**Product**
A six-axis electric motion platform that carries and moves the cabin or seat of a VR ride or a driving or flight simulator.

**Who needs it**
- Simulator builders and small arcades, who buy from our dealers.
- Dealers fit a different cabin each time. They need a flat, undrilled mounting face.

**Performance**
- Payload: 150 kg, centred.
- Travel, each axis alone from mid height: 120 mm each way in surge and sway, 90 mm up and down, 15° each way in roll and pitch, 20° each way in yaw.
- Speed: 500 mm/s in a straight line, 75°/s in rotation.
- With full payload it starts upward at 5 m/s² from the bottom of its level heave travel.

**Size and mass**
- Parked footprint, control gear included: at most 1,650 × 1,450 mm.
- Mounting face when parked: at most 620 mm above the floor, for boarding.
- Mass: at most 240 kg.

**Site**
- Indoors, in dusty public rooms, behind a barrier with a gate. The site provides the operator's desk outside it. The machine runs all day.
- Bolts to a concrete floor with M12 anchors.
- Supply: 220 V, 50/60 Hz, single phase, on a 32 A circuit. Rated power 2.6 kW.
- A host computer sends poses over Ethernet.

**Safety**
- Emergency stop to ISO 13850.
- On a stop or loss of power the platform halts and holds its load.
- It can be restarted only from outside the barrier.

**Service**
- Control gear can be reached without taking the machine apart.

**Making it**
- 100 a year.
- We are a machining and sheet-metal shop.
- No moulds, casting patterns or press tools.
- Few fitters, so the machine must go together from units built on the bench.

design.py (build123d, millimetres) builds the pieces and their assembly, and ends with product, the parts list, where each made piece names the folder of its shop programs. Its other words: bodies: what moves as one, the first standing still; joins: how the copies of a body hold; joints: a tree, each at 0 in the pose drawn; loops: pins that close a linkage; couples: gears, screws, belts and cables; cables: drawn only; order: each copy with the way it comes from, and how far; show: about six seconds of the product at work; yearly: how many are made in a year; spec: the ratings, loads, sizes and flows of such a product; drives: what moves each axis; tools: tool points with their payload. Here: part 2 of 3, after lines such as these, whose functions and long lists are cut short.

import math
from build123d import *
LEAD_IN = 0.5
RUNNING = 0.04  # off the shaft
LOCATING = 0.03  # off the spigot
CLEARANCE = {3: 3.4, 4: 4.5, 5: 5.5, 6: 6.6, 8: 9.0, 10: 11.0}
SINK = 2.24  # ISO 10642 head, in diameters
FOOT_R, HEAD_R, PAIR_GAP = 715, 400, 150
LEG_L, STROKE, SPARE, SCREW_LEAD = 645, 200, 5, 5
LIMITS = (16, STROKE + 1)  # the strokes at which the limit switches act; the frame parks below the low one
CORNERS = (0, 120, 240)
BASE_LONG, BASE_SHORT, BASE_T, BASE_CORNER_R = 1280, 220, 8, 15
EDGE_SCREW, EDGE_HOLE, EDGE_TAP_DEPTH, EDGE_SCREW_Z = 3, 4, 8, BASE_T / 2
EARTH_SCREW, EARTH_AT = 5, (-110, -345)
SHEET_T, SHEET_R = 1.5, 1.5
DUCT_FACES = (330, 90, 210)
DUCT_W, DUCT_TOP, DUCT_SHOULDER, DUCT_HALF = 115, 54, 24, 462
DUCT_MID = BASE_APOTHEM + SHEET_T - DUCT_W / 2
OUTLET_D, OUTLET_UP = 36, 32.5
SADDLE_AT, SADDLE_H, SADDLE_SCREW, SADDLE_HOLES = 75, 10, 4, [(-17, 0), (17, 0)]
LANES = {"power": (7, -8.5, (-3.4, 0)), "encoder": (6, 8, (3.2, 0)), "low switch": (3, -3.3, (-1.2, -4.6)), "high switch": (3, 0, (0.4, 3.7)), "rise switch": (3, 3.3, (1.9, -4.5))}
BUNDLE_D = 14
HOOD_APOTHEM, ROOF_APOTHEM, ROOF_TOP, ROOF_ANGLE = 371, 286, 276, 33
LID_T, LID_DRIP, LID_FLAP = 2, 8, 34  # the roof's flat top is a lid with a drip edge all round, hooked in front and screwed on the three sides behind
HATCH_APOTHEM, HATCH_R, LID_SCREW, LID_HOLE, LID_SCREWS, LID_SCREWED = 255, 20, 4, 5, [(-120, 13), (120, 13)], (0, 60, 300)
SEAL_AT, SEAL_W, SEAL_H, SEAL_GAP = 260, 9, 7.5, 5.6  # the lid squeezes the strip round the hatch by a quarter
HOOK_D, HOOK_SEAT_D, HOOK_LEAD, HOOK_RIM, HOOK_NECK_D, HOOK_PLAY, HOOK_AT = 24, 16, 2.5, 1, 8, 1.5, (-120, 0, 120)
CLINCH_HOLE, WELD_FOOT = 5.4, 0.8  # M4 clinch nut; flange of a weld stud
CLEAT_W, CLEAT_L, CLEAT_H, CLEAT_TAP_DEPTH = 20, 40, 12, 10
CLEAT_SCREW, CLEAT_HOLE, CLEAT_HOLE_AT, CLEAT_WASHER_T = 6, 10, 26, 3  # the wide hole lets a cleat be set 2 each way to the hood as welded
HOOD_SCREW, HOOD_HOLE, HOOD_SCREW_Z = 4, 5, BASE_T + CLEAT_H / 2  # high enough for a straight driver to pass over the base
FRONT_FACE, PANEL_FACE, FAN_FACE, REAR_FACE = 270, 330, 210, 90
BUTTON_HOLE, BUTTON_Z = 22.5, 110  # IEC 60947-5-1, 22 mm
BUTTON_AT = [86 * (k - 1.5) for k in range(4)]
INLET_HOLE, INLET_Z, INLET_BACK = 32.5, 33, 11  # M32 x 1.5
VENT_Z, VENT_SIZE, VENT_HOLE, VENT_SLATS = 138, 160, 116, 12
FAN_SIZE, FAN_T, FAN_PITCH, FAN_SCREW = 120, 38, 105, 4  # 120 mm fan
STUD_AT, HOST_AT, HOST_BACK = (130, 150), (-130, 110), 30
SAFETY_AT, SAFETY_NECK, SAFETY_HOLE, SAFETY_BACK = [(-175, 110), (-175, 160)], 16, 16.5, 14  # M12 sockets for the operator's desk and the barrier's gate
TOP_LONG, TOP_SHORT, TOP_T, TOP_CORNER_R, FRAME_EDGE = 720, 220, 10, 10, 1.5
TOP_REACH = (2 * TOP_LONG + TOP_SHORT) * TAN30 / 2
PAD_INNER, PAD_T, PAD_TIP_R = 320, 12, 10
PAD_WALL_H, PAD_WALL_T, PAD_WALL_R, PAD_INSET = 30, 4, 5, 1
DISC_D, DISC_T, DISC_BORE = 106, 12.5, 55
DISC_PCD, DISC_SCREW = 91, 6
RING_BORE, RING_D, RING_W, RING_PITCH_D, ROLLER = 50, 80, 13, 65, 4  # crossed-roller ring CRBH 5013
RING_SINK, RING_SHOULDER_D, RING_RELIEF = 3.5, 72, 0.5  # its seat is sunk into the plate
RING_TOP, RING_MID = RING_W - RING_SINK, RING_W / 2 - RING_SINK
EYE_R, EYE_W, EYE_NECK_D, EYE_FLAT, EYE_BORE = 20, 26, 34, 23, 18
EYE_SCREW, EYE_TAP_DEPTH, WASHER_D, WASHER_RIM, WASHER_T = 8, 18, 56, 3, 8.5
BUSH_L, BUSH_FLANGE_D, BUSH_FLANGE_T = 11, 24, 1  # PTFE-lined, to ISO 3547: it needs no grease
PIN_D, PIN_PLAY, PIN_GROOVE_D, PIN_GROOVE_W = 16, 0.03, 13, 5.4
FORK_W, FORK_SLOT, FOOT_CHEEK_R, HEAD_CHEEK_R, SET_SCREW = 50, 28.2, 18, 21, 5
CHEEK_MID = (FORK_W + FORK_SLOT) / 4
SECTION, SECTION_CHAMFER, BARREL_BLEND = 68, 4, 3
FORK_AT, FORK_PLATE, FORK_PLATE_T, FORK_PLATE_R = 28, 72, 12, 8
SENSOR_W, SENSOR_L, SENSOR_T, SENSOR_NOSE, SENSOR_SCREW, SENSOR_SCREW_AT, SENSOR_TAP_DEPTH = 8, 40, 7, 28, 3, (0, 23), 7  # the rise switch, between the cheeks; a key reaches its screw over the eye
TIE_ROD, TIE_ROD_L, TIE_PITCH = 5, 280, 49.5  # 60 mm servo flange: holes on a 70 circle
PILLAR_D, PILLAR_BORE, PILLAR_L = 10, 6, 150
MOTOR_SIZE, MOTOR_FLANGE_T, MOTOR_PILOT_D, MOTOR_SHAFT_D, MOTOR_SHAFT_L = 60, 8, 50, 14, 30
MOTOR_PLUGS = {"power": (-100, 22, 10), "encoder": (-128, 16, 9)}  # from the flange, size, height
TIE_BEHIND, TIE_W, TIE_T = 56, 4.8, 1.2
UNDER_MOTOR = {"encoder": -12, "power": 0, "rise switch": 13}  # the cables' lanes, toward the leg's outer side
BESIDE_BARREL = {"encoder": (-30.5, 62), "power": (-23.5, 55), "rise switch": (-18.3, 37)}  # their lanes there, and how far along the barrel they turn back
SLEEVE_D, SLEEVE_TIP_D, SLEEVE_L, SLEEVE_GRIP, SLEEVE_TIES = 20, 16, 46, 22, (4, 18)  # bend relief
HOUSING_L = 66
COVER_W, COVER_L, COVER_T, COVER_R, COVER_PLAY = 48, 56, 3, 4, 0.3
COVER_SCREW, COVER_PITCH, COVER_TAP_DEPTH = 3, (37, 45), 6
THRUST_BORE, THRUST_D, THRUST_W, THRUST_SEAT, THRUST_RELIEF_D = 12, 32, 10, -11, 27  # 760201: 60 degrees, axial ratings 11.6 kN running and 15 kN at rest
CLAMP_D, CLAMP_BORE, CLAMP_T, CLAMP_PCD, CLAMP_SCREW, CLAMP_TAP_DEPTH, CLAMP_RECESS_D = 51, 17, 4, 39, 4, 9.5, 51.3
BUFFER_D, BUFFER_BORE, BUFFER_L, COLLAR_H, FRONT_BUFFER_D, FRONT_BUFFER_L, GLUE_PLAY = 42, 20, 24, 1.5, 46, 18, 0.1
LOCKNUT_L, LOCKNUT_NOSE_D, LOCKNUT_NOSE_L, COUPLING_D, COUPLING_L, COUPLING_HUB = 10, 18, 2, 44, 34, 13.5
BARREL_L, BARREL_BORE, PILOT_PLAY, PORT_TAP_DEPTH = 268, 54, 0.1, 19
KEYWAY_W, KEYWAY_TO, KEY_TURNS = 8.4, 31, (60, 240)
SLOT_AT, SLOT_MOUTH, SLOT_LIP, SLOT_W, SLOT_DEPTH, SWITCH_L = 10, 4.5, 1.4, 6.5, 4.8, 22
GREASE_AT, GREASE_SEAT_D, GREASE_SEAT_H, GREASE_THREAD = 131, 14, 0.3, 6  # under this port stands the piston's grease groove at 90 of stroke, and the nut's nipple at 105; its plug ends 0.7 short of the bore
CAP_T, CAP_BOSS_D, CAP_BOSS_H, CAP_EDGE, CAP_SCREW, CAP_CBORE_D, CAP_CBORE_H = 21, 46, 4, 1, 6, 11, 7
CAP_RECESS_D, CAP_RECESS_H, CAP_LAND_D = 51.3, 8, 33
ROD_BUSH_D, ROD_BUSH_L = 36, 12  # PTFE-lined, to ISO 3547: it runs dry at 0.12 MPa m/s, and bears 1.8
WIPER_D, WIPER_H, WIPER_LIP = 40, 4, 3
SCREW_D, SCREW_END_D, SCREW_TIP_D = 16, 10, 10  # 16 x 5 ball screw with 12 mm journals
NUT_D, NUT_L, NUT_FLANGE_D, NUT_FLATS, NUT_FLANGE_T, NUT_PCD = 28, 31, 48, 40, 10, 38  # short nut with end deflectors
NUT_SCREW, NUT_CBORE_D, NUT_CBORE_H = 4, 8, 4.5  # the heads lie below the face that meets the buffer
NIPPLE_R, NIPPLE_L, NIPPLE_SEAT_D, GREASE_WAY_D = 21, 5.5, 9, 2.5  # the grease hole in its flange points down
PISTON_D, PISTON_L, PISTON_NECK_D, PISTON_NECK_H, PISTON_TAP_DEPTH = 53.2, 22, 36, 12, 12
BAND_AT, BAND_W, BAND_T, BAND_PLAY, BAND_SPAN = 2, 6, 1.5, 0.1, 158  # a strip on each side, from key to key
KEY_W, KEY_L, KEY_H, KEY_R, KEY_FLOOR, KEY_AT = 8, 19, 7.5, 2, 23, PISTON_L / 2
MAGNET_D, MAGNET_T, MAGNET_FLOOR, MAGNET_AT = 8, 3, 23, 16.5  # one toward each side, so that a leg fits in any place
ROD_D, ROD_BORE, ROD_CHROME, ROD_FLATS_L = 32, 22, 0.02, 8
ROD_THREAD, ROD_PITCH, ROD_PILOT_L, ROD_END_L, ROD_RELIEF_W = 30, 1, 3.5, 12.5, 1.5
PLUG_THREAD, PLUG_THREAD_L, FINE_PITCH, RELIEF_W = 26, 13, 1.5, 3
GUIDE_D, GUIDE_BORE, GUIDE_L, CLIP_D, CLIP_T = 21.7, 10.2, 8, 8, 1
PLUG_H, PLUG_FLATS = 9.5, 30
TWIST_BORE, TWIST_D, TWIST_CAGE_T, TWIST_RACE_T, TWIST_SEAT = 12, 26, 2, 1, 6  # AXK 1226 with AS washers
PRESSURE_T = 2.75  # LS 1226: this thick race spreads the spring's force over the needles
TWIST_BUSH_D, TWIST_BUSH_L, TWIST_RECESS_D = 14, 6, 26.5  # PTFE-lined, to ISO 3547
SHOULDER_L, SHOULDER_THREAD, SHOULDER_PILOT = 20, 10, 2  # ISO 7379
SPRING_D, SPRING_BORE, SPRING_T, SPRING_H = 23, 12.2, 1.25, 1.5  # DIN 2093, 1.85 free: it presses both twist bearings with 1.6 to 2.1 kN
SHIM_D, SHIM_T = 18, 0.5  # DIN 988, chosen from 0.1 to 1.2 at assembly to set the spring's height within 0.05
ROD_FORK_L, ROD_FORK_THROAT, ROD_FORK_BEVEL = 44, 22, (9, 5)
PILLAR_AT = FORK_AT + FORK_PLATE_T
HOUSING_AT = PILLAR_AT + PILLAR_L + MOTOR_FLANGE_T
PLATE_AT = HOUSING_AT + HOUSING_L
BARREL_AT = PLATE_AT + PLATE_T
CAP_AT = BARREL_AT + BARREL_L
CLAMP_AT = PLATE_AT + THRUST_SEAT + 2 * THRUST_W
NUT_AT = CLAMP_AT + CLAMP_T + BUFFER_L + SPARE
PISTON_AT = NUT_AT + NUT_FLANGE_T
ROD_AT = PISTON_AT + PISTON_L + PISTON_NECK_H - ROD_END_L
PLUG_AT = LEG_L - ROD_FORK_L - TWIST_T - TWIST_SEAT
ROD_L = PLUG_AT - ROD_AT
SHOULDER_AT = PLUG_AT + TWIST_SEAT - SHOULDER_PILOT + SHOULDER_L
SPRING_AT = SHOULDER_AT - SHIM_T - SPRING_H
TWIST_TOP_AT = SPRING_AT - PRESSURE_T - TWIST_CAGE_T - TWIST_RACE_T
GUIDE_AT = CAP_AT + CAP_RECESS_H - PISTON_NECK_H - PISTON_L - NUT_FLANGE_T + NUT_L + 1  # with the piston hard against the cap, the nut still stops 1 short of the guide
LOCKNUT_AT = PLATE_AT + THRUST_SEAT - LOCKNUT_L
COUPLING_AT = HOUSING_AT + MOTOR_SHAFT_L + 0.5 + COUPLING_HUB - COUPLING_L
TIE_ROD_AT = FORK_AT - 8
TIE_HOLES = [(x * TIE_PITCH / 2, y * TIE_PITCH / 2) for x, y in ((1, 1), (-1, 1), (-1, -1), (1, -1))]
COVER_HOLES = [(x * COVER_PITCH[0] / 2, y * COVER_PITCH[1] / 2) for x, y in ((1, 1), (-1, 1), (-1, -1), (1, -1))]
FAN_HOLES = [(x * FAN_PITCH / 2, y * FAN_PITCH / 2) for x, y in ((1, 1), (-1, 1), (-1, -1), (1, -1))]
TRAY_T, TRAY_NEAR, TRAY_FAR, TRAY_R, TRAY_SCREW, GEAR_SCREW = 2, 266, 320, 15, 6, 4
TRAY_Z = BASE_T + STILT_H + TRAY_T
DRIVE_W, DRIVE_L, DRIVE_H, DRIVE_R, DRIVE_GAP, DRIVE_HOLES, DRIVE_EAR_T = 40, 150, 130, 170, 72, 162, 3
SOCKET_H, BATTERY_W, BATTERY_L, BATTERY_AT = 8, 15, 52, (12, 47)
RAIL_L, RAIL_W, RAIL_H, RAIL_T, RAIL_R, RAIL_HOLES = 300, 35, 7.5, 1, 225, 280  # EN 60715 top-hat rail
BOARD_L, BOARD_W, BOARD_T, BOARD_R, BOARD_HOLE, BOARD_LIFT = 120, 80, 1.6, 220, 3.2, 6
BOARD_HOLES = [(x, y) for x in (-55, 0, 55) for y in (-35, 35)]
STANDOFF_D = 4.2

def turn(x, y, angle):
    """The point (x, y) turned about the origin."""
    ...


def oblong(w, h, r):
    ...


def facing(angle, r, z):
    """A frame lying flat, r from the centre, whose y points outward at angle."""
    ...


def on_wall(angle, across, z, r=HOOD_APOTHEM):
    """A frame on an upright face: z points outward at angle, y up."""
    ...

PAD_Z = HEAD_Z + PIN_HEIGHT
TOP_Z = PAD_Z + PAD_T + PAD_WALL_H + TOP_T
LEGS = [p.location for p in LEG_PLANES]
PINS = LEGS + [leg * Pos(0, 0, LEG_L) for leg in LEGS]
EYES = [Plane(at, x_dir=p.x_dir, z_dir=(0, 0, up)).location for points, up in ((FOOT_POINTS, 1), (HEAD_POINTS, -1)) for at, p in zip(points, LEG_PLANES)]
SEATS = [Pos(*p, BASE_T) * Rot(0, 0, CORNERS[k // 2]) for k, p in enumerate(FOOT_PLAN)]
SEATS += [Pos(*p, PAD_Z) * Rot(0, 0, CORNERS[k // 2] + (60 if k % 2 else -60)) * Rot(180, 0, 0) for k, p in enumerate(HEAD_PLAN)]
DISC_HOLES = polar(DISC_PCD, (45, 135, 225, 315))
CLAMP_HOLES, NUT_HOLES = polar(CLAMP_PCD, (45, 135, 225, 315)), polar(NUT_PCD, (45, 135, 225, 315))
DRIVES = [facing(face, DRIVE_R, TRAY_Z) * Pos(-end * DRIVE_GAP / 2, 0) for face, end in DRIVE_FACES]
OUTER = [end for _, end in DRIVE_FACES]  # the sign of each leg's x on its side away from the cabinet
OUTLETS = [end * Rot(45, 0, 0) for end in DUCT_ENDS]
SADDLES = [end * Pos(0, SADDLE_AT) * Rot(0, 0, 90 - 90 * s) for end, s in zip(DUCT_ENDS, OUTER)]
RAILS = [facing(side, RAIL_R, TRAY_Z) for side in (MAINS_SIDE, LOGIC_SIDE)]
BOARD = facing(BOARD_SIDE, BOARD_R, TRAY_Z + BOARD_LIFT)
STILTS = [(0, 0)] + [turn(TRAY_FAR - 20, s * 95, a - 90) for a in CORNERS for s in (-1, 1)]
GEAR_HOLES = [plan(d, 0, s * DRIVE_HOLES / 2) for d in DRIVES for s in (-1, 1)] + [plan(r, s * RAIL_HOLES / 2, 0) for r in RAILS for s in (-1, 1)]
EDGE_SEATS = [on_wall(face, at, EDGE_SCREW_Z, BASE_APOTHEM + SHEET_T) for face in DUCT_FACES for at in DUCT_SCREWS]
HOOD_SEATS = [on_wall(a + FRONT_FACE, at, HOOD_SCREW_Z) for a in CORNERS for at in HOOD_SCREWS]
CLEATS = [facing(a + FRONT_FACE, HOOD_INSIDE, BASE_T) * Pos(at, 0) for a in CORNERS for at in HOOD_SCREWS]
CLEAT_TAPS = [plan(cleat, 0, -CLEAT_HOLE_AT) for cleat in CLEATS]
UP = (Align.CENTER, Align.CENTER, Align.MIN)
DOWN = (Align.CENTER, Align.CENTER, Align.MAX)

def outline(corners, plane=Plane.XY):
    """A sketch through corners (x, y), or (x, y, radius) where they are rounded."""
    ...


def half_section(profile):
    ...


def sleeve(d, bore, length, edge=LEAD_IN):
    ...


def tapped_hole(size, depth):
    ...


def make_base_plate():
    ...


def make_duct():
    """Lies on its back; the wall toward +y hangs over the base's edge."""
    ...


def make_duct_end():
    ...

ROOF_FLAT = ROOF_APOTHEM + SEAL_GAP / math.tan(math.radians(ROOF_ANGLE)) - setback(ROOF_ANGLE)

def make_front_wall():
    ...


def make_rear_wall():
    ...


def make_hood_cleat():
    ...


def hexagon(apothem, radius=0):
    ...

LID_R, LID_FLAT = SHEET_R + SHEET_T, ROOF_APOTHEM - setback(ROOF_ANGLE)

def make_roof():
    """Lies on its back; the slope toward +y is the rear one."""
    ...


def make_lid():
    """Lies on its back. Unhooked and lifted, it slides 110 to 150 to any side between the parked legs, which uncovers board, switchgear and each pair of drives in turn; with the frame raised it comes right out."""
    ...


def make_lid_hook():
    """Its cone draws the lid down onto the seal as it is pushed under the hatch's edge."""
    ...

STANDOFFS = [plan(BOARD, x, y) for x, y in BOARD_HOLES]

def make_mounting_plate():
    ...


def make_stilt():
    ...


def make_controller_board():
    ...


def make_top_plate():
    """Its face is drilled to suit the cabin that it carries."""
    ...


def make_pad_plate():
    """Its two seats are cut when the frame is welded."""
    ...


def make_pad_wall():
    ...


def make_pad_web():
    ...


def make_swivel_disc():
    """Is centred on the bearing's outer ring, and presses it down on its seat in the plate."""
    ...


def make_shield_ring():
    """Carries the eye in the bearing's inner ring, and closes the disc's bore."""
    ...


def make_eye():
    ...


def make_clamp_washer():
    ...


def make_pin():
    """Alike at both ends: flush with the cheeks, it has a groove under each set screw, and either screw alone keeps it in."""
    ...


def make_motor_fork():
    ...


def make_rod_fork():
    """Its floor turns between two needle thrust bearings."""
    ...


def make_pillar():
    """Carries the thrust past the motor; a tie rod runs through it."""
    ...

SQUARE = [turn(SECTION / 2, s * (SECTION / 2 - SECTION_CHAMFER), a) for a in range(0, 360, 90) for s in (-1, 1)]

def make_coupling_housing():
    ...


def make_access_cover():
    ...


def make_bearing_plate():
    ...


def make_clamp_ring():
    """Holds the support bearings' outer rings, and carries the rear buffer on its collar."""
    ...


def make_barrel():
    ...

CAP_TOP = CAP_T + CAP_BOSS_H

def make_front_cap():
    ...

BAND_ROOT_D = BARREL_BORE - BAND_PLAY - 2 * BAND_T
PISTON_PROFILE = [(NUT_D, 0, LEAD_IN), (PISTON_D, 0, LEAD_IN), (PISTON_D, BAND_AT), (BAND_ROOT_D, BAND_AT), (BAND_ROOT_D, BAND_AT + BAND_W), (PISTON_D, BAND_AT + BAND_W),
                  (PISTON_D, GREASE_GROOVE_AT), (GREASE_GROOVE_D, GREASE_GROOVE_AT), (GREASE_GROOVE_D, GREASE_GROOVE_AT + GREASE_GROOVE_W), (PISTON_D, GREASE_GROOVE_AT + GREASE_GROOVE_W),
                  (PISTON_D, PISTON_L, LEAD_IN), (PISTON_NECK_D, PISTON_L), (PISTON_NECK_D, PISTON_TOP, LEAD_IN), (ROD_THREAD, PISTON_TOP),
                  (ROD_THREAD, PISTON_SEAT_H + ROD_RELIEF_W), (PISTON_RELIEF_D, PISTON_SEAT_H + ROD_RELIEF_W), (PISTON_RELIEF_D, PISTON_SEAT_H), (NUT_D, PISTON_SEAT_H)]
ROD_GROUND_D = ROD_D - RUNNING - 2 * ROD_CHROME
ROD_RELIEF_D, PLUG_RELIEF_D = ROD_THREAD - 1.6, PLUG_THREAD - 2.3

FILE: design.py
ROD_PROFILE = [(ROD_BORE, 0, LEAD_IN), (NUT_D - LOCATING, 0, LEAD_IN), (NUT_D - LOCATING, ROD_PILOT_L), (ROD_THREAD, ROD_PILOT_L, LEAD_IN), (ROD_THREAD, ROD_END_L - ROD_RELIEF_W),
               (ROD_RELIEF_D, ROD_END_L - ROD_RELIEF_W), (ROD_RELIEF_D, ROD_END_L), (ROD_GROUND_D, ROD_END_L), (ROD_GROUND_D, ROD_L, LEAD_IN), (PLUG_THREAD, ROD_L),
               (PLUG_THREAD, ROD_L - PLUG_THREAD_L), (PLUG_THREAD + 0.4, ROD_L - PLUG_THREAD_L), (PLUG_THREAD + 0.4, ROD_L - PLUG_THREAD_L - RELIEF_W), (ROD_BORE, ROD_L - PLUG_THREAD_L - RELIEF_W)]
PLUG_FLOOR = TWIST_SEAT - SHOULDER_PILOT
PLUG_PROFILE = [(SHOULDER_THREAD, -PLUG_THREAD_L), (PLUG_THREAD, -PLUG_THREAD_L, 1), (PLUG_THREAD, -RELIEF_W), (PLUG_RELIEF_D, -RELIEF_W), (PLUG_RELIEF_D, 0), (ROD_D, 0),
                (ROD_D, PLUG_H, LEAD_IN), (TWIST_D + 0.2, PLUG_H, 0.3), (TWIST_D + 0.2, TWIST_SEAT), (TWIST_BORE, TWIST_SEAT, 0.3), (TWIST_BORE, PLUG_FLOOR), (SHOULDER_THREAD, PLUG_FLOOR)]
GUIDE_PROFILE = sleeve(GUIDE_D, GUIDE_BORE, GUIDE_L)
KEY_SEAT, KEY_OUTLINE = oblong(KEY_L, KEY_W, KEY_R), oblong(KEY_L - RUNNING, KEY_W - RUNNING, KEY_R)
KEY_SEATS = [Rot(0, 0, a) * Pos(KEY_FLOOR, 0, KEY_AT) * Rot(0, 90, 0) for a in KEY_TURNS]
MAGNET_SEATS = [Rot(0, 0, a) * Pos(MAGNET_FLOOR, 0, MAGNET_AT) * Rot(0, 90, 0) for a in (0, 180)]


def make_piston():
    with BuildPart() as piston:
        revolve(half_section(PISTON_PROFILE), Axis.Z)
        with Locations(*[Pos(x, y) * Rot(180, 0, 0) for x, y in NUT_HOLES]):
            tapped_hole(NUT_SCREW, PISTON_TAP_DEPTH)
        for seat in KEY_SEATS:
            extrude(outline(KEY_SEAT, Plane(seat)), KEY_H, mode=Mode.SUBTRACT)
        with Locations(*MAGNET_SEATS):
            Cylinder((MAGNET_D + GLUE_PLAY) / 2, PISTON_D / 2, align=UP, mode=Mode.SUBTRACT)
    return piston.part


def make_piston_key():
    with BuildPart() as key:
        extrude(outline(KEY_OUTLINE), KEY_H)
        chamfer(key.edges().filter_by(Plane.XY), LEAD_IN)
    return key.part


def spanner_flats(z, length):
    with Locations(*[(s * (PLUG_FLATS + ROD_D) / 2, 0, z) for s in (-1, 1)]):
        Box(ROD_D, ROD_D, length, align=UP, mode=Mode.SUBTRACT)


def make_rod():
    """Its flats tighten it in the piston, and hold it while the plug is tightened."""
    with BuildPart() as rod:
        revolve(half_section(ROD_PROFILE), Axis.Z)
        spanner_flats(ROD_L - ROD_FLATS_L, ROD_FLATS_L)
    return rod.part


def make_rod_plug():
    with BuildPart() as plug:
        revolve(half_section(PLUG_PROFILE), Axis.Z)
        spanner_flats(0, PLUG_H)
    return plug.part


def make_tip_guide():
    with BuildPart() as guide:
        revolve(half_section(GUIDE_PROFILE), Axis.Z)
    return guide.part


# ---------------------------------------------------------------- bought parts

def turned(profile):
    with BuildPart() as part:
        revolve(half_section(profile), Axis.Z)
    return part.part


def make_ring(d, bore, length):
    with BuildPart() as ring:
        Cylinder(d / 2, length, align=UP)
        Hole(bore / 2)
    return ring.part


def socket_screw(head, d, length, key, depth):
    """A screw from its head's profile, with a hexagon socket."""
    top = head[-1][1]
    with BuildPart() as screw:
        revolve(half_section([(0, -length), (d, -length, 0.1 * d), *head, (0, top)]), Axis.Z)
        with BuildSketch(Plane.XY.offset(top)):
            RegularPolygon(key / 2, 6, major_radius=False)
        extrude(amount=-depth, mode=Mode.SUBTRACT)
    return screw.part


def make_cap_screw(d, length):  # ISO 4762
    head, key = {4: (7, 3), 5: (8.5, 4), 6: (10, 5)}[d]
    return socket_screw([(d, 0), (head, 0), (head, d, 0.1 * d)], d, length, key, 0.55 * d)


def make_sunk_screw(d, length):  # ISO 10642
    return socket_screw([(d, -(SINK - 1) * d / 2), (SINK * d, 0)], d, length, {3: 2, 4: 2.5, 6: 4, 8: 5}[d], 0.44 * d)


def make_button_screw(d, length):  # ISO 7380
    head, key = {3: (5.7, 2), 4: (7.6, 2.5), 6: (10.5, 4)}[d]
    return socket_screw([(d, 0), (head, 0), (head, 0.08 * d), (0.905 * head, 0.22 * d), (0.8 * d, 0.55 * d)], d, length, key, 0.35 * d)


def make_set_screw():  # ISO 4026 M5x10
    return socket_screw([(SET_SCREW, 0)], SET_SCREW, 10, 2.5, 3.9)


def make_shoulder_screw():  # ISO 7379
    d = TWIST_BORE - RUNNING
    return socket_screw([(SHOULDER_THREAD, -SHOULDER_L), (d, -SHOULDER_L), (d, 0), (18, 0), (18, 9, 0.8)], SHOULDER_THREAD, SHOULDER_L + 16, 6, 5)


def make_nut(d, flats, height, collar=0):
    with BuildPart() as nut:
        with BuildSketch():
            RegularPolygon(flats / 2, 6, major_radius=False)
        extrude(amount=height)
        if collar:
            Cone(0.5 * flats, 0.4 * flats, height + collar, align=UP)
        Hole(d / 2)
    return nut.part


def make_clip():  # DIN 6799
    with BuildPart() as clip:
        Cylinder(CLIP_D, CLIP_T, align=UP)
        Hole(CLIP_D / 2)
        Box(CLIP_D, 0.82 * CLIP_D, CLIP_T, align=(Align.MIN, Align.CENTER, Align.MIN), mode=Mode.SUBTRACT)
    return clip.part


def make_motor():
    """Servo motor behind its flange's face: corner channels for the pillars, cooling flutes and two plugs underneath."""
    length = PILLAR_L + MOTOR_FLANGE_T - 1
    with BuildPart() as motor:
        extrude(outline(oblong(MOTOR_SIZE, MOTOR_SIZE, 1)), -length)
        with BuildSketch(Plane.XY.offset(-MOTOR_FLANGE_T)):
            with PolarLocations(0, 4), Locations((TIE_PITCH / 2 + 4.5, TIE_PITCH / 2 + 4.5)):
                RectangleRounded(PILLAR_D + 10, PILLAR_D + 10, PILLAR_D / 2 + 0.5)
            with PolarLocations(MOTOR_SIZE / 2, 4), Locations((0, -15), (0, 15)):
                Rectangle(1.6, 2)
        extrude(amount=-length, mode=Mode.SUBTRACT)
        Cylinder((MOTOR_PILOT_D - LOCATING) / 2, 3, align=UP)
        for at, size, height in MOTOR_PLUGS.values():
            extrude(outline(oblong(size, size, 3), Plane((0, -MOTOR_SIZE / 2, at), x_dir=(1, 0, 0), z_dir=(0, -1, 0))), height)
        with Locations(*TIE_HOLES):
            Hole(CLEARANCE[TIE_ROD] / 2)
        Hole((MOTOR_SHAFT_D + 0.1) / 2, 20)
        with Locations((0, 0, -20)):
            Cylinder(15.2, 90.4, align=DOWN, mode=Mode.SUBTRACT)
    return motor.part


def make_motor_rotor():
    return turned([(0, -110.2), (30, -110.2), (30, -20.2), (MOTOR_SHAFT_D, -20.2), (MOTOR_SHAFT_D, MOTOR_SHAFT_L, LEAD_IN), (0, MOTOR_SHAFT_L)])


def make_coupling():
    """Two clamp hubs on a disc pack."""
    with BuildPart() as coupling:
        rim = [(COUPLING_D, 0, LEAD_IN), (COUPLING_D, 14), (COUPLING_D - 4, 14), (COUPLING_D - 4, COUPLING_L - 14), (COUPLING_D, COUPLING_L - 14), (COUPLING_D, COUPLING_L, LEAD_IN)]
        revolve(half_section([(MOTOR_SHAFT_D, 0), *rim, (SCREW_END_D, COUPLING_L), (SCREW_END_D, COUPLING_L - COUPLING_HUB), (MOTOR_SHAFT_D, COUPLING_L - COUPLING_HUB)]), Axis.Z)
        for z in (0, COUPLING_L - 12):
            with Locations((4, 0, z)):
                Box(COUPLING_D / 2, 1, 12, align=(Align.MIN, Align.CENTER, Align.MIN), mode=Mode.SUBTRACT)
            with Locations(Pos(13.5, -6, z + 6) * Rot(90, 0, 0)):
                Cylinder(3.8, 16, align=UP, mode=Mode.SUBTRACT)
                Cylinder(3.5, 4, align=UP)
    return coupling.part


SCREW_END = COUPLING_AT + COUPLING_L - COUPLING_HUB + 0.5 - CLAMP_AT
SCREW_THREAD = (LOCKNUT_AT - LEAD_IN - CLAMP_AT, LOCKNUT_AT + LOCKNUT_L + 2 - CLAMP_AT)
CLIP_AT = GUIDE_AT + GUIDE_L + 0.2
NIPPLE = Pos(0, -NIPPLE_R, NUT_FLANGE_T / 2) * Rot(90, 0, 0)


def make_ball_screw():
    tip, groove, d = GUIDE_AT - CLAMP_AT, CLIP_AT - CLAMP_AT, SCREW_TIP_D - RUNNING
    return turned([(0, SCREW_END), (SCREW_END_D, SCREW_END, LEAD_IN), (SCREW_END_D, SCREW_THREAD[0]), (THRUST_BORE, SCREW_THREAD[0], LEAD_IN), (THRUST_BORE, 0), (SCREW_D, 0),
                   (SCREW_D, tip, LEAD_IN), (d, tip), (d, groove), (CLIP_D, groove), (CLIP_D, groove + CLIP_T + 0.05), (d, groove + CLIP_T + 0.05), (d, groove + 3.5, LEAD_IN), (0, groove + 3.5)])


def make_ball_nut():
    with BuildPart() as nut:
        revolve(half_section([(SCREW_D + 0.1, 0), (NUT_FLANGE_D, 0), (NUT_FLANGE_D, NUT_FLANGE_T), (NUT_D - LOCATING, NUT_FLANGE_T), (NUT_D - LOCATING, NUT_L, LEAD_IN), (SCREW_D + 0.1, NUT_L)]), Axis.Z)
        Box(NUT_FLATS, NUT_FLANGE_D, NUT_L, align=UP, mode=Mode.INTERSECT)
        with Locations(NIPPLE):
            Cylinder(NIPPLE_SEAT_D / 2, NUT_FLANGE_D / 2 - NIPPLE_R, align=UP, mode=Mode.SUBTRACT)
            Cylinder(GREASE_THREAD / 2, NIPPLE_L + 1.5, align=DOWN, mode=Mode.SUBTRACT)
            Cylinder(GREASE_WAY_D / 2, NIPPLE_R, align=DOWN, mode=Mode.SUBTRACT)
        with Locations(*[Pos(x, y) * Rot(180, 0, 0) for x, y in NUT_HOLES]):
            CounterBoreHole(CLEARANCE[NUT_SCREW] / 2, NUT_CBORE_D / 2, NUT_CBORE_H)
    return nut.part


def make_wear_band():
    """One strip, bent into its groove."""
    with BuildPart() as band:
        revolve(half_section(sleeve(BARREL_BORE - BAND_PLAY, BAND_ROOT_D, BAND_W - 0.4, 0.2)), Axis.Z, BAND_SPAN)
    return band.part


def make_locknut():
    with BuildPart() as nut:
        extrude(outline(oblong(19, 19, 4)), LOCKNUT_L - LOCKNUT_NOSE_L)
        Cylinder(LOCKNUT_NOSE_D / 2, LOCKNUT_L, align=UP)
        Hole(THRUST_BORE / 2)
    return nut.part


def make_swivel_outer_ring():
    """With the crossed rollers, which run in the inner ring's groove."""
    bore = RING_PITCH_D + 0.2
    return turned(sleeve(RING_D, bore, RING_W) + [(bore, RING_W / 2 + ROLLER), (bore - 2 * ROLLER, RING_W / 2), (bore, RING_W / 2 - ROLLER)])


def make_swivel_inner_ring():
    rim = sleeve(RING_PITCH_D, RING_BORE, RING_W)
    return turned(rim[:2] + [(RING_PITCH_D, RING_W / 2 - ROLLER), (RING_PITCH_D - 2 * ROLLER, RING_W / 2), (RING_PITCH_D, RING_W / 2 + ROLLER)] + rim[2:])


def make_eye_bush():
    return turned([(PIN_D, -BUSH_L, 0.3), (EYE_BORE, -BUSH_L, LEAD_IN), (EYE_BORE, 0), (BUSH_FLANGE_D, 0), (BUSH_FLANGE_D, BUSH_FLANGE_T), (PIN_D, BUSH_FLANGE_T, LEAD_IN)])


def make_disc_spring():
    """As fitted."""
    rise = SPRING_H - SPRING_T
    return turned([(SPRING_BORE, rise), (SPRING_D - 2, 0), (SPRING_D, 0), (SPRING_D, SPRING_T), (SPRING_BORE + 2, SPRING_H), (SPRING_BORE, SPRING_H)])


def make_wiper():
    return turned([(ROD_D + 1.5, 0), (WIPER_D, 0), (WIPER_D, WIPER_H), (ROD_D + 3, WIPER_H), (ROD_D + 1.2, WIPER_H + WIPER_LIP), (ROD_D - 0.5, WIPER_H + WIPER_LIP), (ROD_D + 0.6, WIPER_H)])


def make_grease_nipple():  # DIN 3405, funnel type
    return turned([(1.5, -NIPPLE_L), (GREASE_THREAD, -NIPPLE_L), (GREASE_THREAD, 0), (8, 0), (8, 3), (5, 3), (1.5, 1.5)])


def make_limit_switch():
    """Drops into a T-slot of the barrel from the side, so that it stays on its lead when a leg comes off; a quarter turn of its screw clamps it between the lips."""
    with BuildPart() as switch:
        Box(SLOT_MOUTH, SWITCH_L, SLOT_DEPTH - 0.2, align=UP)
    return switch.part


def make_rise_switch():
    """Looks along the leg's axis at the eye's ball, across 1 of air; the slot in its nose sets the angle at which it trips, with the leg pinned."""
    with BuildPart() as switch:
        with Locations((0, SENSOR_NOSE - SENSOR_L / 2)):
            Box(SENSOR_W, SENSOR_L, SENSOR_T, align=DOWN)
        with BuildSketch(), Locations(SENSOR_SCREW_AT):
            SlotOverall(CLEARANCE[SENSOR_SCREW] + 2, CLEARANCE[SENSOR_SCREW], rotation=90)
        extrude(amount=-SENSOR_T, mode=Mode.SUBTRACT)
    return switch.part


def under_motor(name):
    return UNDER_MOTOR[name], -(MOTOR_SIZE + LANES[name][0]) / 2 - 0.2


def beside_barrel(name):
    return (SECTION + LANES[name][0]) / 2 + 0.2, BESIDE_BARREL[name][0]


SLEEVE_AT = ((SECTION + SLEEVE_D) / 2, (SECTION - SLEEVE_D) / 2, BARREL_AT + 1 + SLEEVE_GRIP)


def make_tie(circles):
    """A cable tie drawn tight round circles (x, y, radius), which follow each other counter-clockwise."""
    normals = [math.atan2(b[1] - a[1], b[0] - a[0]) - math.acos((a[2] - b[2]) / math.dist(a[:2], b[:2])) for a, b in zip(circles[-1:] + circles, circles)]
    corners = [(x, y, r, (math.cos(a) + math.cos(b)) / (1 + math.cos(b - a)), (math.sin(a) + math.sin(b)) / (1 + math.cos(b - a))) for (x, y, r), a, b in zip(circles, normals, normals[1:] + normals[:1])]
    with BuildPart() as tie:
        for t, mode in ((TIE_T, Mode.ADD), (0, Mode.SUBTRACT)):
            extrude(outline([(x + (r + t) * dx, y + (r + t) * dy, r + t) for x, y, r, dx, dy in corners]), TIE_W / 2, both=True, mode=mode)
    return tie.part


def make_cable_tie():
    """Round the motor and the cables underneath."""
    pillars = [(x * (MOTOR_SIZE - PILLAR_D) / 2, y * (MOTOR_SIZE - PILLAR_D) / 2, PILLAR_D / 2) for x, y in ((1, -1), (1, 1), (-1, 1), (-1, -1))]
    return make_tie(pillars + [(*under_motor(name), LANES[name][0] / 2 + 0.2) for name in ("encoder", "power")])


def make_barrel_tie():
    """Round the barrel, the cables on their way forward and the bend relief."""
    return make_tie([(*at, 0) for at in SQUARE[3:]] + [(*beside_barrel("encoder"), LANES["encoder"][0] / 2 + 0.2), (*SLEEVE_AT[:2], SLEEVE_D / 2)])


def make_bend_relief():
    return turned([(BUNDLE_D, -SLEEVE_L), (SLEEVE_TIP_D, -SLEEVE_L), (SLEEVE_D, -SLEEVE_GRIP), (SLEEVE_D, 0, LEAD_IN), (BUNDLE_D, 0)])


def make_lid_seal():
    with BuildPart() as seal:
        extrude(outline(hexagon(SEAL_AT + SEAL_W, HATCH_R + SEAL_W)), SEAL_H)
        extrude(outline(hexagon(SEAL_AT, HATCH_R)), SEAL_H, mode=Mode.SUBTRACT)
    return seal.part


def make_cable_saddle():
    with BuildPart() as saddle:
        extrude(outline(oblong(44, 14, 3)), SADDLE_H)
        with BuildSketch(Plane.XZ):
            for d, lane, _ in LANES.values():
                with Locations((-lane, 0)):
                    SlotOverall(2 * d + 0.4, d, rotation=90)
        extrude(amount=7, both=True, mode=Mode.SUBTRACT)
        with Locations(*SADDLE_HOLES):
            Hole(CLEARANCE[SADDLE_SCREW] / 2)
    return saddle.part


def make_grommet():
    """Grips the bundle, and flares toward its loop."""
    return turned([(BUNDLE_D, -2), (43, -2, 1), (43, 0), (OUTLET_D, 0), (OUTLET_D, SHEET_T), (43, SHEET_T), (43, SHEET_T + 2, 1), (BUNDLE_D, SHEET_T + 2, 2.5)])


def make_inlet():
    with BuildPart() as inlet:
        revolve(half_section([(0, -INLET_BACK), (32, -INLET_BACK), (32, 12), (41, 12), (41, 26), (33, 35), (21, 35), (21, 10), (0, 10)]), Axis.Z)
        for z, height in ((0, 7), (12, 13)):
            with BuildSketch(Plane.XY.offset(z)):
                RegularPolygon(21, 6, major_radius=False, rotation=30 * bool(z))
                Circle(11, mode=Mode.SUBTRACT)
            extrude(amount=height)
    return inlet.part


def make_host_socket():
    with BuildPart() as socket:
        revolve(half_section([(0, -HOST_BACK), (20, -HOST_BACK), (20, -12), (22, -12), (22, 0), (28, 0), (28, 5, 1), (0, 5)]), Axis.Z)
        with Locations((0, 0, 5)):
            Box(11.9, 8.4, 14, align=DOWN, mode=Mode.SUBTRACT)  # RJ45
    return socket.part


def make_safety_socket():  # IEC 61076-2-101, M12
    with BuildPart() as socket:
        revolve(half_section([(0, -SAFETY_BACK), (SAFETY_NECK, -SAFETY_BACK, LEAD_IN), (SAFETY_NECK, 0), (15, 0), (15, 14, LEAD_IN), (12, 14), (12, 6), (8.2, 6), (8.2, 13), (0, 13)]), Axis.Z)
        with BuildSketch():
            RegularPolygon(10, 6, major_radius=False)
        extrude(amount=4)
    return socket.part


def make_grille():
    """Louvred filter cover; its slats open downward."""
    half, pitch = VENT_SIZE / 2, (VENT_SIZE - 10) / VENT_SLATS
    slats = [p for k in range(VENT_SLATS) for p in ((half - k * pitch, 7), (half - (k + 0.8) * pitch, 14), (half - (k + 0.8) * pitch, 7))]
    with BuildPart() as grille:
        extrude(outline([(half, 0), *slats, (10 - half, 7), (10 - half, 13), (-half, 13), (-half, 0)], Plane.YZ), half, both=True)
        Cylinder(VENT_HOLE / 2, 5, align=UP, mode=Mode.SUBTRACT)
        with Locations(*[(0, half - (k + 0.9) * pitch, 3) for k in range(2, VENT_SLATS - 2)]):
            Box(VENT_SIZE - 20, 0.2 * pitch, 4, align=UP, mode=Mode.SUBTRACT)
        with Locations(*FAN_HOLES):
            Cylinder(FAN_SCREW / 2, 6.5, align=UP, mode=Mode.SUBTRACT)
    return grille.part


def make_fan():
    with BuildPart() as fan:
        extrude(outline(oblong(FAN_SIZE, FAN_SIZE, 5)), FAN_T)
        Hole(VENT_HOLE / 2)
        with Locations(*FAN_HOLES):
            Hole(CLEARANCE[FAN_SCREW] / 2)
        Cylinder(24, FAN_T - 4, align=UP)
        with PolarLocations(0, 2, angular_range=180):
            Box(FAN_SIZE, 4, 3, align=UP)
        with PolarLocations(39, 7), Locations(Pos(0, 0, FAN_T / 2) * Rot(40, 0, 0)):
            Box(34, 26, 1.5)
    return fan.part


BUTTON_BACK = 42


def make_button_body(bezel_d, bezel_h, collar=5):
    """A 22 mm operator with its contacts, behind the panel's face at z = 0."""
    return turned([(0, -BUTTON_BACK), (20, -BUTTON_BACK), (20, -12), (22, -12), (22, collar), (bezel_d, collar), (bezel_d, bezel_h, 1.5), (24.2, bezel_h), (24.2, bezel_h - 3), (0, bezel_h - 3)])


def make_button_cap(bezel_h, *head):
    return turned([(0, bezel_h - 3), (24, bezel_h - 3), *head, (0, head[-1][1])])


def make_selector_knob():
    with BuildPart() as knob:
        with Locations((0, 0, 10)):
            Cylinder(12, 5, align=UP)
            Box(7, 22, 17, align=UP, rotation=(0, 0, 45))
        fillet(knob.edges().group_by(Axis.Z)[-1], 2)
    return knob.part


DRIVE_PORTS = {"power": (-12, 60), "encoder": (-2, 34), "rise switch": (3, 8), "low switch": (8, 8), "high switch": (13, 8), "bus": (0, -14), "logic": (-8, -38), "safety": (8, -38), "mains": (0, -62)}


def make_servo_drive():
    """Lies on its back, with its keyed sockets on top."""
    with BuildPart() as drive:
        Box(DRIVE_W, DRIVE_L, DRIVE_H, align=UP)
        Box(DRIVE_W, DRIVE_HOLES + 12, DRIVE_EAR_T, align=UP)
        with Locations((0, -DRIVE_HOLES / 2), (0, DRIVE_HOLES / 2)):
            Hole(CLEARANCE[GEAR_SCREW] / 2)
        with Locations(*[(DRIVE_W / 2, 0, z) for z in range(12, 90, 12)]):
            Box(16, DRIVE_L, 7, mode=Mode.SUBTRACT)
        with Locations(*[(x, y, DRIVE_H) for x, y in DRIVE_PORTS.values()]):
            Box(12, 18, SOCKET_H, align=UP)
    return drive.part


def make_encoder_battery():
    """Plugs into the drive's top."""
    with BuildPart() as battery:
        extrude(outline(oblong(BATTERY_W, BATTERY_L, 3)), BATTERY_W)
    return battery.part


def make_rail():
    half = [(13.5, 0), (13.5, RAIL_H - RAIL_T), (RAIL_W / 2, RAIL_H - RAIL_T), (RAIL_W / 2, RAIL_H), (12.5, RAIL_H), (12.5, RAIL_T)]
    with BuildPart() as rail:
        extrude(outline(half + [(-y, z) for y, z in reversed(half)], Plane.YZ), RAIL_L / 2, both=True)
        with Locations((-RAIL_HOLES / 2, 0), (RAIL_HOLES / 2, 0)):
            Hole(CLEARANCE[GEAR_SCREW] / 2)
    return rail.part


def make_rail_device(width, length, height):
    """A unit that snaps over the rail's flanges, with a raised front and a terminal shelf at each end."""
    half = [(RAIL_W / 2, RAIL_H), (RAIL_W / 2, RAIL_H - RAIL_T), (RAIL_W / 2 - 0.6, RAIL_H - RAIL_T), (RAIL_W / 2 + 0.5, 4), (length / 2, 4), (length / 2, height - 14),
            (length / 2 - 20, height - 14), (length / 2 - 20, height)]
    with BuildPart() as device:
        extrude(outline(half + [(-y, z) for y, z in reversed(half)], Plane.YZ), width / 2, both=True)
    return device.part


def make_earth_lug():
    with BuildPart() as lug:
        Cylinder(5, 1, align=UP)
        Box(16, 4, 1, align=(Align.MIN, Align.CENTER, Align.MIN))
        with Locations((9, 0, 0)):
            Box(7, 4, 4, align=(Align.MIN, Align.CENTER, Align.MIN))
        Hole(5.3 / 2)
    return lug.part


# Switchgear: its rail, its place along that, and its width, length and height
GEAR = {
    "Breaker": (0, -108, 36, 85, 75), "Mains filter": (0, -64, 45, 85, 72), "Contactor 1": (0, -15, 45, 77, 88), "Contactor 2": (0, 34, 45, 77, 88), "Mains block": (0, 94, 65, 85, 55),
    "Power supply": (1, -90, 40, 110, 115), "Logic block": (1, -10, 65, 85, 55), "Safety relay": (1, 70, 45, 100, 115),
}
GEAR_AT = {name: RAILS[rail] * Pos(x, 0) for name, (rail, x, *_) in GEAR.items()}
BUTTONS = [on_wall(PANEL_FACE, at, BUTTON_Z) for at in BUTTON_AT]
VENTS = [on_wall(face, 0, VENT_Z) for face in (FAN_FACE, REAR_FACE)]
INLET = on_wall(FRONT_FACE, 0, INLET_Z)
STUD = on_wall(REAR_FACE, *STUD_AT) * Rot(180, 0, 0)
EARTH, HOOD_LUG = Pos(*EARTH_AT, BASE_T), STUD * Pos(0, 0, SHEET_T) * Rot(0, 0, -90)
HOST, SAFETY_SOCKETS = on_wall(REAR_FACE, *HOST_AT), [on_wall(REAR_FACE, *at) for at in SAFETY_AT]

LID = Pos(0, 0, ROOF_TOP) * Rot(0, 180, 0)
UNDER_LID, ROOF = LID * Pos(0, 0, LID_T), LID * Pos(0, 0, LID_T + SEAL_GAP)
REAR_SLOPES = [ROOF * Rot(0, 0, a) * Pos(0, ROOF_FLAT, LID_R) * Rot(ROOF_ANGLE, 0, 0) * Pos(0, 0, -LID_R) for a in LID_SCREWED]
LID_SEATS = [slope * Pos(at) for slope in REAR_SLOPES for at in LID_SCREWS]
LID_LUG = UNDER_LID * Pos(0, 0, WELD_FOOT) * Rot(0, 0, 90)
PADS = [facing(a + REAR_FACE, HEAD_R, PAD_Z) for a in CORNERS]
SWITCH_AT = [(SECTION / 2 - SLOT_DEPTH, y, PISTON_AT + MAGNET_AT + stroke) for y, stroke in zip((SLOT_AT, -SLOT_AT), LIMITS)]
TIE_AT = HOUSING_AT - TIE_BEHIND
FLIP, ACROSS = Rot(180, 0, 0), Rot(0, 90, 0)
COVER = Pos(0, COVER_T - SECTION / 2, HOUSING_AT + HOUSING_L / 2) * Rot(90, 0, 0)
PISTON = Pos(0, 0, PISTON_AT)


def upright(face, r, z):
    """For sheet whose x is the height and whose inside faces the centre."""
    return Plane((*turn(r, 0, face), z), x_dir=(0, 0, 1), z_dir=(*turn(-1, 0, face), 0)).location


def at_each(frames, piece, *places):
    return [frame * place * piece for frame in frames for place in places or [Location()]]


def on_outer_side(*places):
    """Frames on each leg, their x away from the cabinet."""
    return [leg * Pos(s * x, y, z) * Rot(0, 90 - 90 * s, 0) for leg, s in zip(LEGS, OUTER) for x, y, z in places]


def along(z, holes=((0, 0),), way=Location()):
    return [Pos(x, y, z) * way for x, y in holes]


if __name__ == "__main__":
    button_body, fan_screw_z = make_button_body(31, 13), -SHEET_T - FAN_T
    clinch_nut = turned([(4, -0.9), (CLINCH_HOLE, -0.9), (CLINCH_HOLE, 0), (7.9, 0), (7.9, 2), (4, 2)])
    gear = {name: make_rail_device(*sizes[2:]) for name, sizes in GEAR.items()}
    assembly = Compound(children=[
        Location() * make_base_plate(),  # Base plate-1
        *at_each([facing(face, DUCT_MID, DUCT_TOP) for face in DUCT_FACES], make_duct(), Rot(0, 180, 0)),  # Duct
        *at_each(OUTLETS, make_duct_end()),  # Duct end
        *at_each(OUTLETS, make_grommet(), Pos(0, OUTLET_UP)),  # Grommet
        *at_each(SADDLES, make_cable_saddle()),  # Cable clamp
        *at_each(SADDLES, make_cap_screw(SADDLE_SCREW, 16), *along(SADDLE_H, SADDLE_HOLES)),  # Saddle screw
        *at_each(EDGE_SEATS, make_button_screw(EDGE_SCREW, 8)),  # Edge screw
        *at_each(CLEATS, make_hood_cleat()),  # Hood cleat
        *at_each(along(BASE_T + CLEAT_H, CLEAT_TAPS), make_ring(17, 6.4, CLEAT_WASHER_T)),  # Cleat washer
        *at_each(along(BASE_T + CLEAT_H + CLEAT_WASHER_T, CLEAT_TAPS), make_cap_screw(CLEAT_SCREW, 22)),  # Cleat screw
        *at_each(HOOD_SEATS, make_button_screw(HOOD_SCREW, 10)),  # Hood screw
        upright(FRONT_FACE, HOOD_APOTHEM, 0) * make_front_wall(),  # Front wall-1
        upright(REAR_FACE, HOOD_APOTHEM, 0) * make_rear_wall(),  # Rear wall-1
        ROOF * make_roof(),  # Roof-1
        LID * make_lid(),  # Lid-1
        ROOF * FLIP * make_lid_seal(),  # Lid seal-1
        *at_each([UNDER_LID], make_lid_hook(), *[Pos(x, HOOK_NECK_D / 2 + HOOK_PLAY - HATCH_APOTHEM) for x in HOOK_AT]),  # Lid hook
        *at_each(LID_SEATS, make_button_screw(LID_SCREW, 6), *along(-LID_T, way=FLIP)),  # Lid screw
        *at_each([seat * Pos(0, 0, SHEET_T) for seat in LID_SEATS] + along(TRAY_Z - TRAY_T, GEAR_HOLES, FLIP), clinch_nut),  # Clinch nut
        UNDER_LID * turned([(0, 0), (6.5, 0), (6.5, WELD_FOOT), (EARTH_SCREW, WELD_FOOT), (EARTH_SCREW, 12, 0.6), (0, 12)]),  # Lid stud-1
        HOST * make_host_socket(),  # Host socket-1
        *at_each(SAFETY_SOCKETS, make_safety_socket()),  # Safety socket
        *at_each(SAFETY_SOCKETS, make_nut(SAFETY_NECK, 19, 3), Pos(0, 0, -SHEET_T) * FLIP),  # Socket nut
        *at_each(VENTS, make_grille()),  # Grille
        VENTS[0] * Pos(0, 0, fan_screw_z) * make_fan(),  # Fan-1
        *at_each(VENTS[:1], make_cap_screw(FAN_SCREW, 45), *along(fan_screw_z, FAN_HOLES, FLIP)),  # Fan screw
        *at_each(VENTS[1:], make_button_screw(FAN_SCREW, 6), *along(-SHEET_T, FAN_HOLES, FLIP)),  # Grille screw
        INLET * make_inlet(),  # Inlet-1
        INLET * Pos(0, 0, -SHEET_T) * FLIP * make_nut(32, 41, 7),  # Inlet nut-1
        *at_each(BUTTONS[:2] + BUTTONS[3:], make_ring(32, 22, 5)),  # Button collar
        *at_each([*BUTTONS, HOST], make_nut(22, 27, 4), Pos(0, 0, -SHEET_T) * FLIP),  # Button nut
        BUTTONS[0] * button_body,  # Start button-1
        BUTTONS[0] * make_button_cap(13, (24, 14, 0.5)),  # Start cap-1
        BUTTONS[1] * button_body,  # Selector-1
        BUTTONS[1] * make_selector_knob(),  # Selector knob-1
        BUTTONS[2] * make_button_body(29, 17, 0),  # Emergency stop-1
        BUTTONS[2] * make_button_cap(17, (24, 17), (31, 17), (31, 28), (42, 30), (42, 37), (36, 40)),  # Mushroom-1
        BUTTONS[3] * make_button_body(31, 9),  # Park button-1
        BUTTONS[3] * make_button_cap(9, (24, 9), (30, 9), (30, 18, 1.5)),  # Park cap-1
        STUD * turned([(0, 0), (EARTH_SCREW, 0), (EARTH_SCREW, 12, 0.6), (0, 12)]),  # Earth stud-1
        *at_each([HOOD_LUG, EARTH, LID_LUG], make_earth_lug()),  # Earth lug
        *at_each([HOOD_LUG, LID_LUG], make_nut(EARTH_SCREW, 8, 4.7, 1.5), Pos(0, 0, 1)),  # Earth nut
        EARTH * Pos(0, 0, 1) * make_ring(10, 5.3, 0.5),  # Earth washer-1
        EARTH * Pos(0, 0, 1.5) * make_cap_screw(EARTH_SCREW, 8),  # Earth screw-1
        *at_each(along(BASE_T, STILTS), make_stilt()),  # Stilt
        Pos(0, 0, TRAY_Z - TRAY_T) * make_mounting_plate(),  # Mounting plate-1
        *at_each(along(TRAY_Z, STILTS), make_cap_screw(TRAY_SCREW, 16)),  # Mounting screw
        *at_each(DRIVES, make_servo_drive()),  # Servo drive
        *at_each(DRIVES, make_encoder_battery(), Pos(*BATTERY_AT, DRIVE_H)),  # Encoder battery
        *at_each(RAILS, make_rail()),  # DIN rail
        *at_each(along(TRAY_Z + DRIVE_EAR_T, GEAR_HOLES[:12]) + along(TRAY_Z + RAIL_T, GEAR_HOLES[12:]), make_cap_screw(GEAR_SCREW, 8)),  # Gear screw
        GEAR_AT["Breaker"] * gear["Breaker"],  # Breaker-1
        GEAR_AT["Mains filter"] * gear["Mains filter"],  # Mains filter-1
        *at_each([GEAR_AT["Contactor 1"], GEAR_AT["Contactor 2"]], gear["Contactor 1"]),  # Contactor
        *at_each([GEAR_AT["Mains block"], GEAR_AT["Logic block"]], gear["Mains block"]),  # Distribution block
        GEAR_AT["Power supply"] * gear["Power supply"],  # Power supply-1
        GEAR_AT["Safety relay"] * gear["Safety relay"],  # Safety relay-1
        *at_each(along(TRAY_Z - TRAY_T, STANDOFFS), make_ring(STANDOFF_D, 3, BOARD_LIFT + TRAY_T)),  # Standoff
        BOARD * make_controller_board(),  # Controller board-1
        *at_each([BOARD], make_button_screw(3, 6), *along(BOARD_T, BOARD_HOLES)),  # Board screw
        Pos(0, 0, TOP_Z - TOP_T) * make_top_plate(),  # Top plate-1
        *at_each([upright(a + REAR_FACE, TOP_REACH - PAD_INSET, PAD_Z + PAD_T + PAD_WALL_H / 2) for a in CORNERS], make_pad_wall()),  # Pad wall
        *at_each([upright(a + REAR_FACE, PAD_INNER + PAD_INSET + PAD_WALL_T, PAD_Z + PAD_T + PAD_WALL_H / 2) for a in CORNERS], make_pad_web()),  # Pad web
        *at_each(PADS, make_pad_plate()),  # Pad plate
        *at_each(SEATS, make_swivel_disc()),  # Swivel disc
        *at_each(SEATS, make_sunk_screw(DISC_SCREW, 20), *along(DISC_T, DISC_HOLES)),  # Disc screw
        *at_each(SEATS, make_swivel_outer_ring(), *along(-RING_SINK)),  # Swivel outer ring
        *at_each(SEATS, make_swivel_inner_ring(), *along(-RING_SINK)),  # Swivel inner ring
        *at_each(SEATS, make_shield_ring(), *along(RING_TOP)),  # Shield ring
        *at_each(SEATS, make_clamp_washer(), *along(-RING_SINK - WASHER_RIM)),  # Clamp washer
        *at_each(SEATS, make_sunk_screw(EYE_SCREW, 25), *along(-RING_SINK - WASHER_RIM, way=FLIP)),  # Eye screw
        *at_each(EYES, make_eye()),  # Eye
        *at_each(EYES, make_eye_bush(), *[Rot(0, 90 * s, 0) * Pos(0, 0, EYE_W / 2) for s in (1, -1)]),  # Eye bush
        *at_each(PINS, make_pin(), ACROSS),  # Pin
        *at_each([pin * Rot(-90 if k < 6 else 90, 0, 0) for k, pin in enumerate(PINS)], make_set_screw(), *along(PIN_GROOVE_D / 2 + 10, [(-CHEEK_MID, 0), (CHEEK_MID, 0)])),  # Set screw
        *at_each(LEGS, make_motor_fork()),  # Motor fork
        *at_each(LEGS, make_rise_switch(), *along(FORK_AT)),  # Rise switch
        *at_each(LEGS, make_button_screw(SENSOR_SCREW, 12), *along(FORK_AT - SENSOR_T, [SENSOR_SCREW_AT], FLIP)),  # Switch screw
        *at_each(LEGS, make_pillar(), *along(PILLAR_AT, TIE_HOLES)),  # Pillar
        *at_each(LEGS, turned([(0, -TIE_ROD_L), (TIE_ROD, -TIE_ROD_L, 0.6), (TIE_ROD, 0), (0, 0)]), *along(TIE_ROD_AT, TIE_HOLES, FLIP)),  # Tie rod
        *at_each(LEGS, make_nut(TIE_ROD, 8, 4.7, 1.5), *along(FORK_AT, TIE_HOLES, FLIP)),  # Tie nut
        *at_each(LEGS, make_motor(), *along(HOUSING_AT)),  # Motor
        *at_each(LEGS, make_motor_rotor(), *along(HOUSING_AT)),  # Motor rotor
        *at_each(on_outer_side((0, 0, TIE_AT)), make_cable_tie()),  # Cable tie
        *at_each(on_outer_side(*[(0, 0, SLEEVE_AT[2] - back) for back in SLEEVE_TIES]), make_barrel_tie()),  # Barrel tie
        *at_each([leg * Pos(s * SLEEVE_AT[0], *SLEEVE_AT[1:]) for leg, s in zip(LEGS, OUTER)], make_bend_relief()),  # Bend relief
        *at_each(LEGS, make_coupling_housing(), *along(HOUSING_AT)),  # Coupling housing
        *at_each(LEGS, make_access_cover(), COVER),  # Access cover
        *at_each(LEGS, make_sunk_screw(COVER_SCREW, 8), *[COVER * place for place in along(COVER_T, COVER_HOLES)]),  # Cover screw
        *at_each(LEGS, make_coupling(), *along(COUPLING_AT)),  # Coupling
        *at_each(LEGS, make_locknut(), *along(LOCKNUT_AT)),  # Locknut
        *at_each(LEGS, make_bearing_plate(), *along(PLATE_AT)),  # Bearing plate
        *at_each(LEGS, turned(sleeve(THRUST_D, 22.2, THRUST_W, 0.3)), *along(CLAMP_AT - 2 * THRUST_W), *along(CLAMP_AT - THRUST_W)),  # Thrust outer ring
        *at_each(LEGS, turned(sleeve(22, THRUST_BORE, THRUST_W, 0.3)), *along(CLAMP_AT - 2 * THRUST_W), *along(CLAMP_AT - THRUST_W)),  # Thrust inner ring
        *at_each(LEGS, make_clamp_ring(), *along(CLAMP_AT)),  # Clamp ring
        *at_each(LEGS, make_sunk_screw(CLAMP_SCREW, 12), *along(CLAMP_AT + CLAMP_T, CLAMP_HOLES)),  # Clamp screw
        *at_each(LEGS, make_ring(BUFFER_D, BUFFER_BORE, BUFFER_L), *along(CLAMP_AT + CLAMP_T)),  # Rear buffer
        *at_each(LEGS, make_ball_screw(), *along(CLAMP_AT)),  # Ball screw
        *at_each(LEGS, make_tip_guide(), *along(GUIDE_AT)),  # Tip guide
        *at_each(LEGS, make_clip(), *along(CLIP_AT)),  # Tip clip
        *at_each(LEGS, make_ball_nut(), *along(NUT_AT)),  # Ball nut
        *at_each(LEGS, make_cap_screw(NUT_SCREW, 16), *along(NUT_AT + NUT_CBORE_H, NUT_HOLES, FLIP)),  # Nut screw
        *at_each(LEGS, make_piston(), *along(PISTON_AT)),  # Piston
        *at_each(LEGS, make_wear_band(), *[PISTON * Pos(0, 0, BAND_AT + 0.2) * Rot(0, 0, a + 90 - BAND_SPAN / 2) for a in KEY_TURNS]),  # Wear band
        *at_each(LEGS, make_piston_key(), *[PISTON * seat for seat in KEY_SEATS]),  # Piston key
        *at_each(LEGS, turned([(0, 0), (MAGNET_D, 0, 0.2), (MAGNET_D, MAGNET_T, 0.2), (0, MAGNET_T)]), *[PISTON * seat for seat in MAGNET_SEATS]),  # Magnet
        *at_each(LEGS, make_rod(), *along(ROD_AT)),  # Rod
        *at_each(LEGS, make_barrel(), *along(BARREL_AT)),  # Barrel
        *at_each(LEGS, make_grease_nipple(), Pos(0, 0, NUT_AT) * NIPPLE),  # Grease nipple
        *at_each(LEGS, make_button_screw(GREASE_THREAD, 6), Pos(0, GREASE_SEAT_H - SECTION / 2, BARREL_AT + GREASE_AT) * Rot(90, 0, 0)),  # Grease plug
        *at_each(on_outer_side(*SWITCH_AT), make_limit_switch(), ACROSS * Rot(0, 0, 90)),  # Limit switch
        *at_each(LEGS, make_front_cap(), *along(CAP_AT)),  # Front cap
        *at_each(LEGS, make_cap_screw(CAP_SCREW, 30), *along(CAP_AT + CAP_T - CAP_CBORE_H, TIE_HOLES)),  # Cap screw
        *at_each(LEGS, make_ring(FRONT_BUFFER_D, PISTON_NECK_D + GLUE_PLAY, FRONT_BUFFER_L), *along(PISTON_AT + PISTON_L)),  # Front buffer
        *at_each(LEGS, turned(sleeve(ROD_BUSH_D, ROD_D, ROD_BUSH_L)), *along(CAP_AT + CAP_RECESS_H)),  # Rod bush
        *at_each(LEGS, make_wiper(), *along(CAP_AT + CAP_TOP - WIPER_H)),  # Wiper
        *at_each(LEGS, make_rod_plug(), *along(PLUG_AT)),  # Rod plug
        *at_each(LEGS, turned(sleeve(TWIST_BUSH_D, TWIST_BORE, TWIST_BUSH_L, 0.3)), *along(LEG_L - ROD_FORK_L + 0.1)),  # Twist bush
        *at_each(LEGS, make_ring(TWIST_D, TWIST_BORE + 0.1, TWIST_CAGE_T), *along(PLUG_AT + TWIST_SEAT + TWIST_RACE_T), *along(TWIST_TOP_AT + TWIST_RACE_T)),  # Twist bearing
        *at_each(LEGS, make_ring(TWIST_D, TWIST_BORE + 0.1, TWIST_RACE_T), *along(PLUG_AT + TWIST_SEAT), *along(LEG_L - ROD_FORK_L - TWIST_RACE_T), *along(TWIST_TOP_AT)),  # Twist race
        *at_each(LEGS, make_ring(TWIST_D, TWIST_BORE + 0.1, PRESSURE_T), *along(SPRING_AT - PRESSURE_T)),  # Pressure washer
        *at_each(LEGS, make_disc_spring(), *along(SPRING_AT)),  # Disc spring
        *at_each(LEGS, make_ring(SHIM_D, TWIST_BORE + 0.1, SHIM_T), *along(SHOULDER_AT - SHIM_T)),  # Twist shim
        *at_each(LEGS, make_shoulder_screw(), *along(SHOULDER_AT)),  # Shoulder screw
        *at_each(LEGS, make_rod_fork(), *along(LEG_L)),  # Rod fork
    ])

# ---------------------------------------------------------------- the product

def made(name, material, finish, **more):
    return {name: {"folder": name.lower().replace(" ", "_"), "material": material, "finish": finish, **more}}


def bought(name, finish, material, grams, **more):
    return {"bought": name, "finish": finish, "material": material, "grams": grams, **more}


def thread(male, d, pitch, start, end, at=(0, 0)):
    return {"male": male, "d": d, "pitch": pitch, "from": [*at, start], "to": [*at, end]}


FRAME_GREY, HOOD_GREY, OLIVE, BLACK = "#b0b0ac paint", "#999993 paint", "#22280e paint", "blackened steel"
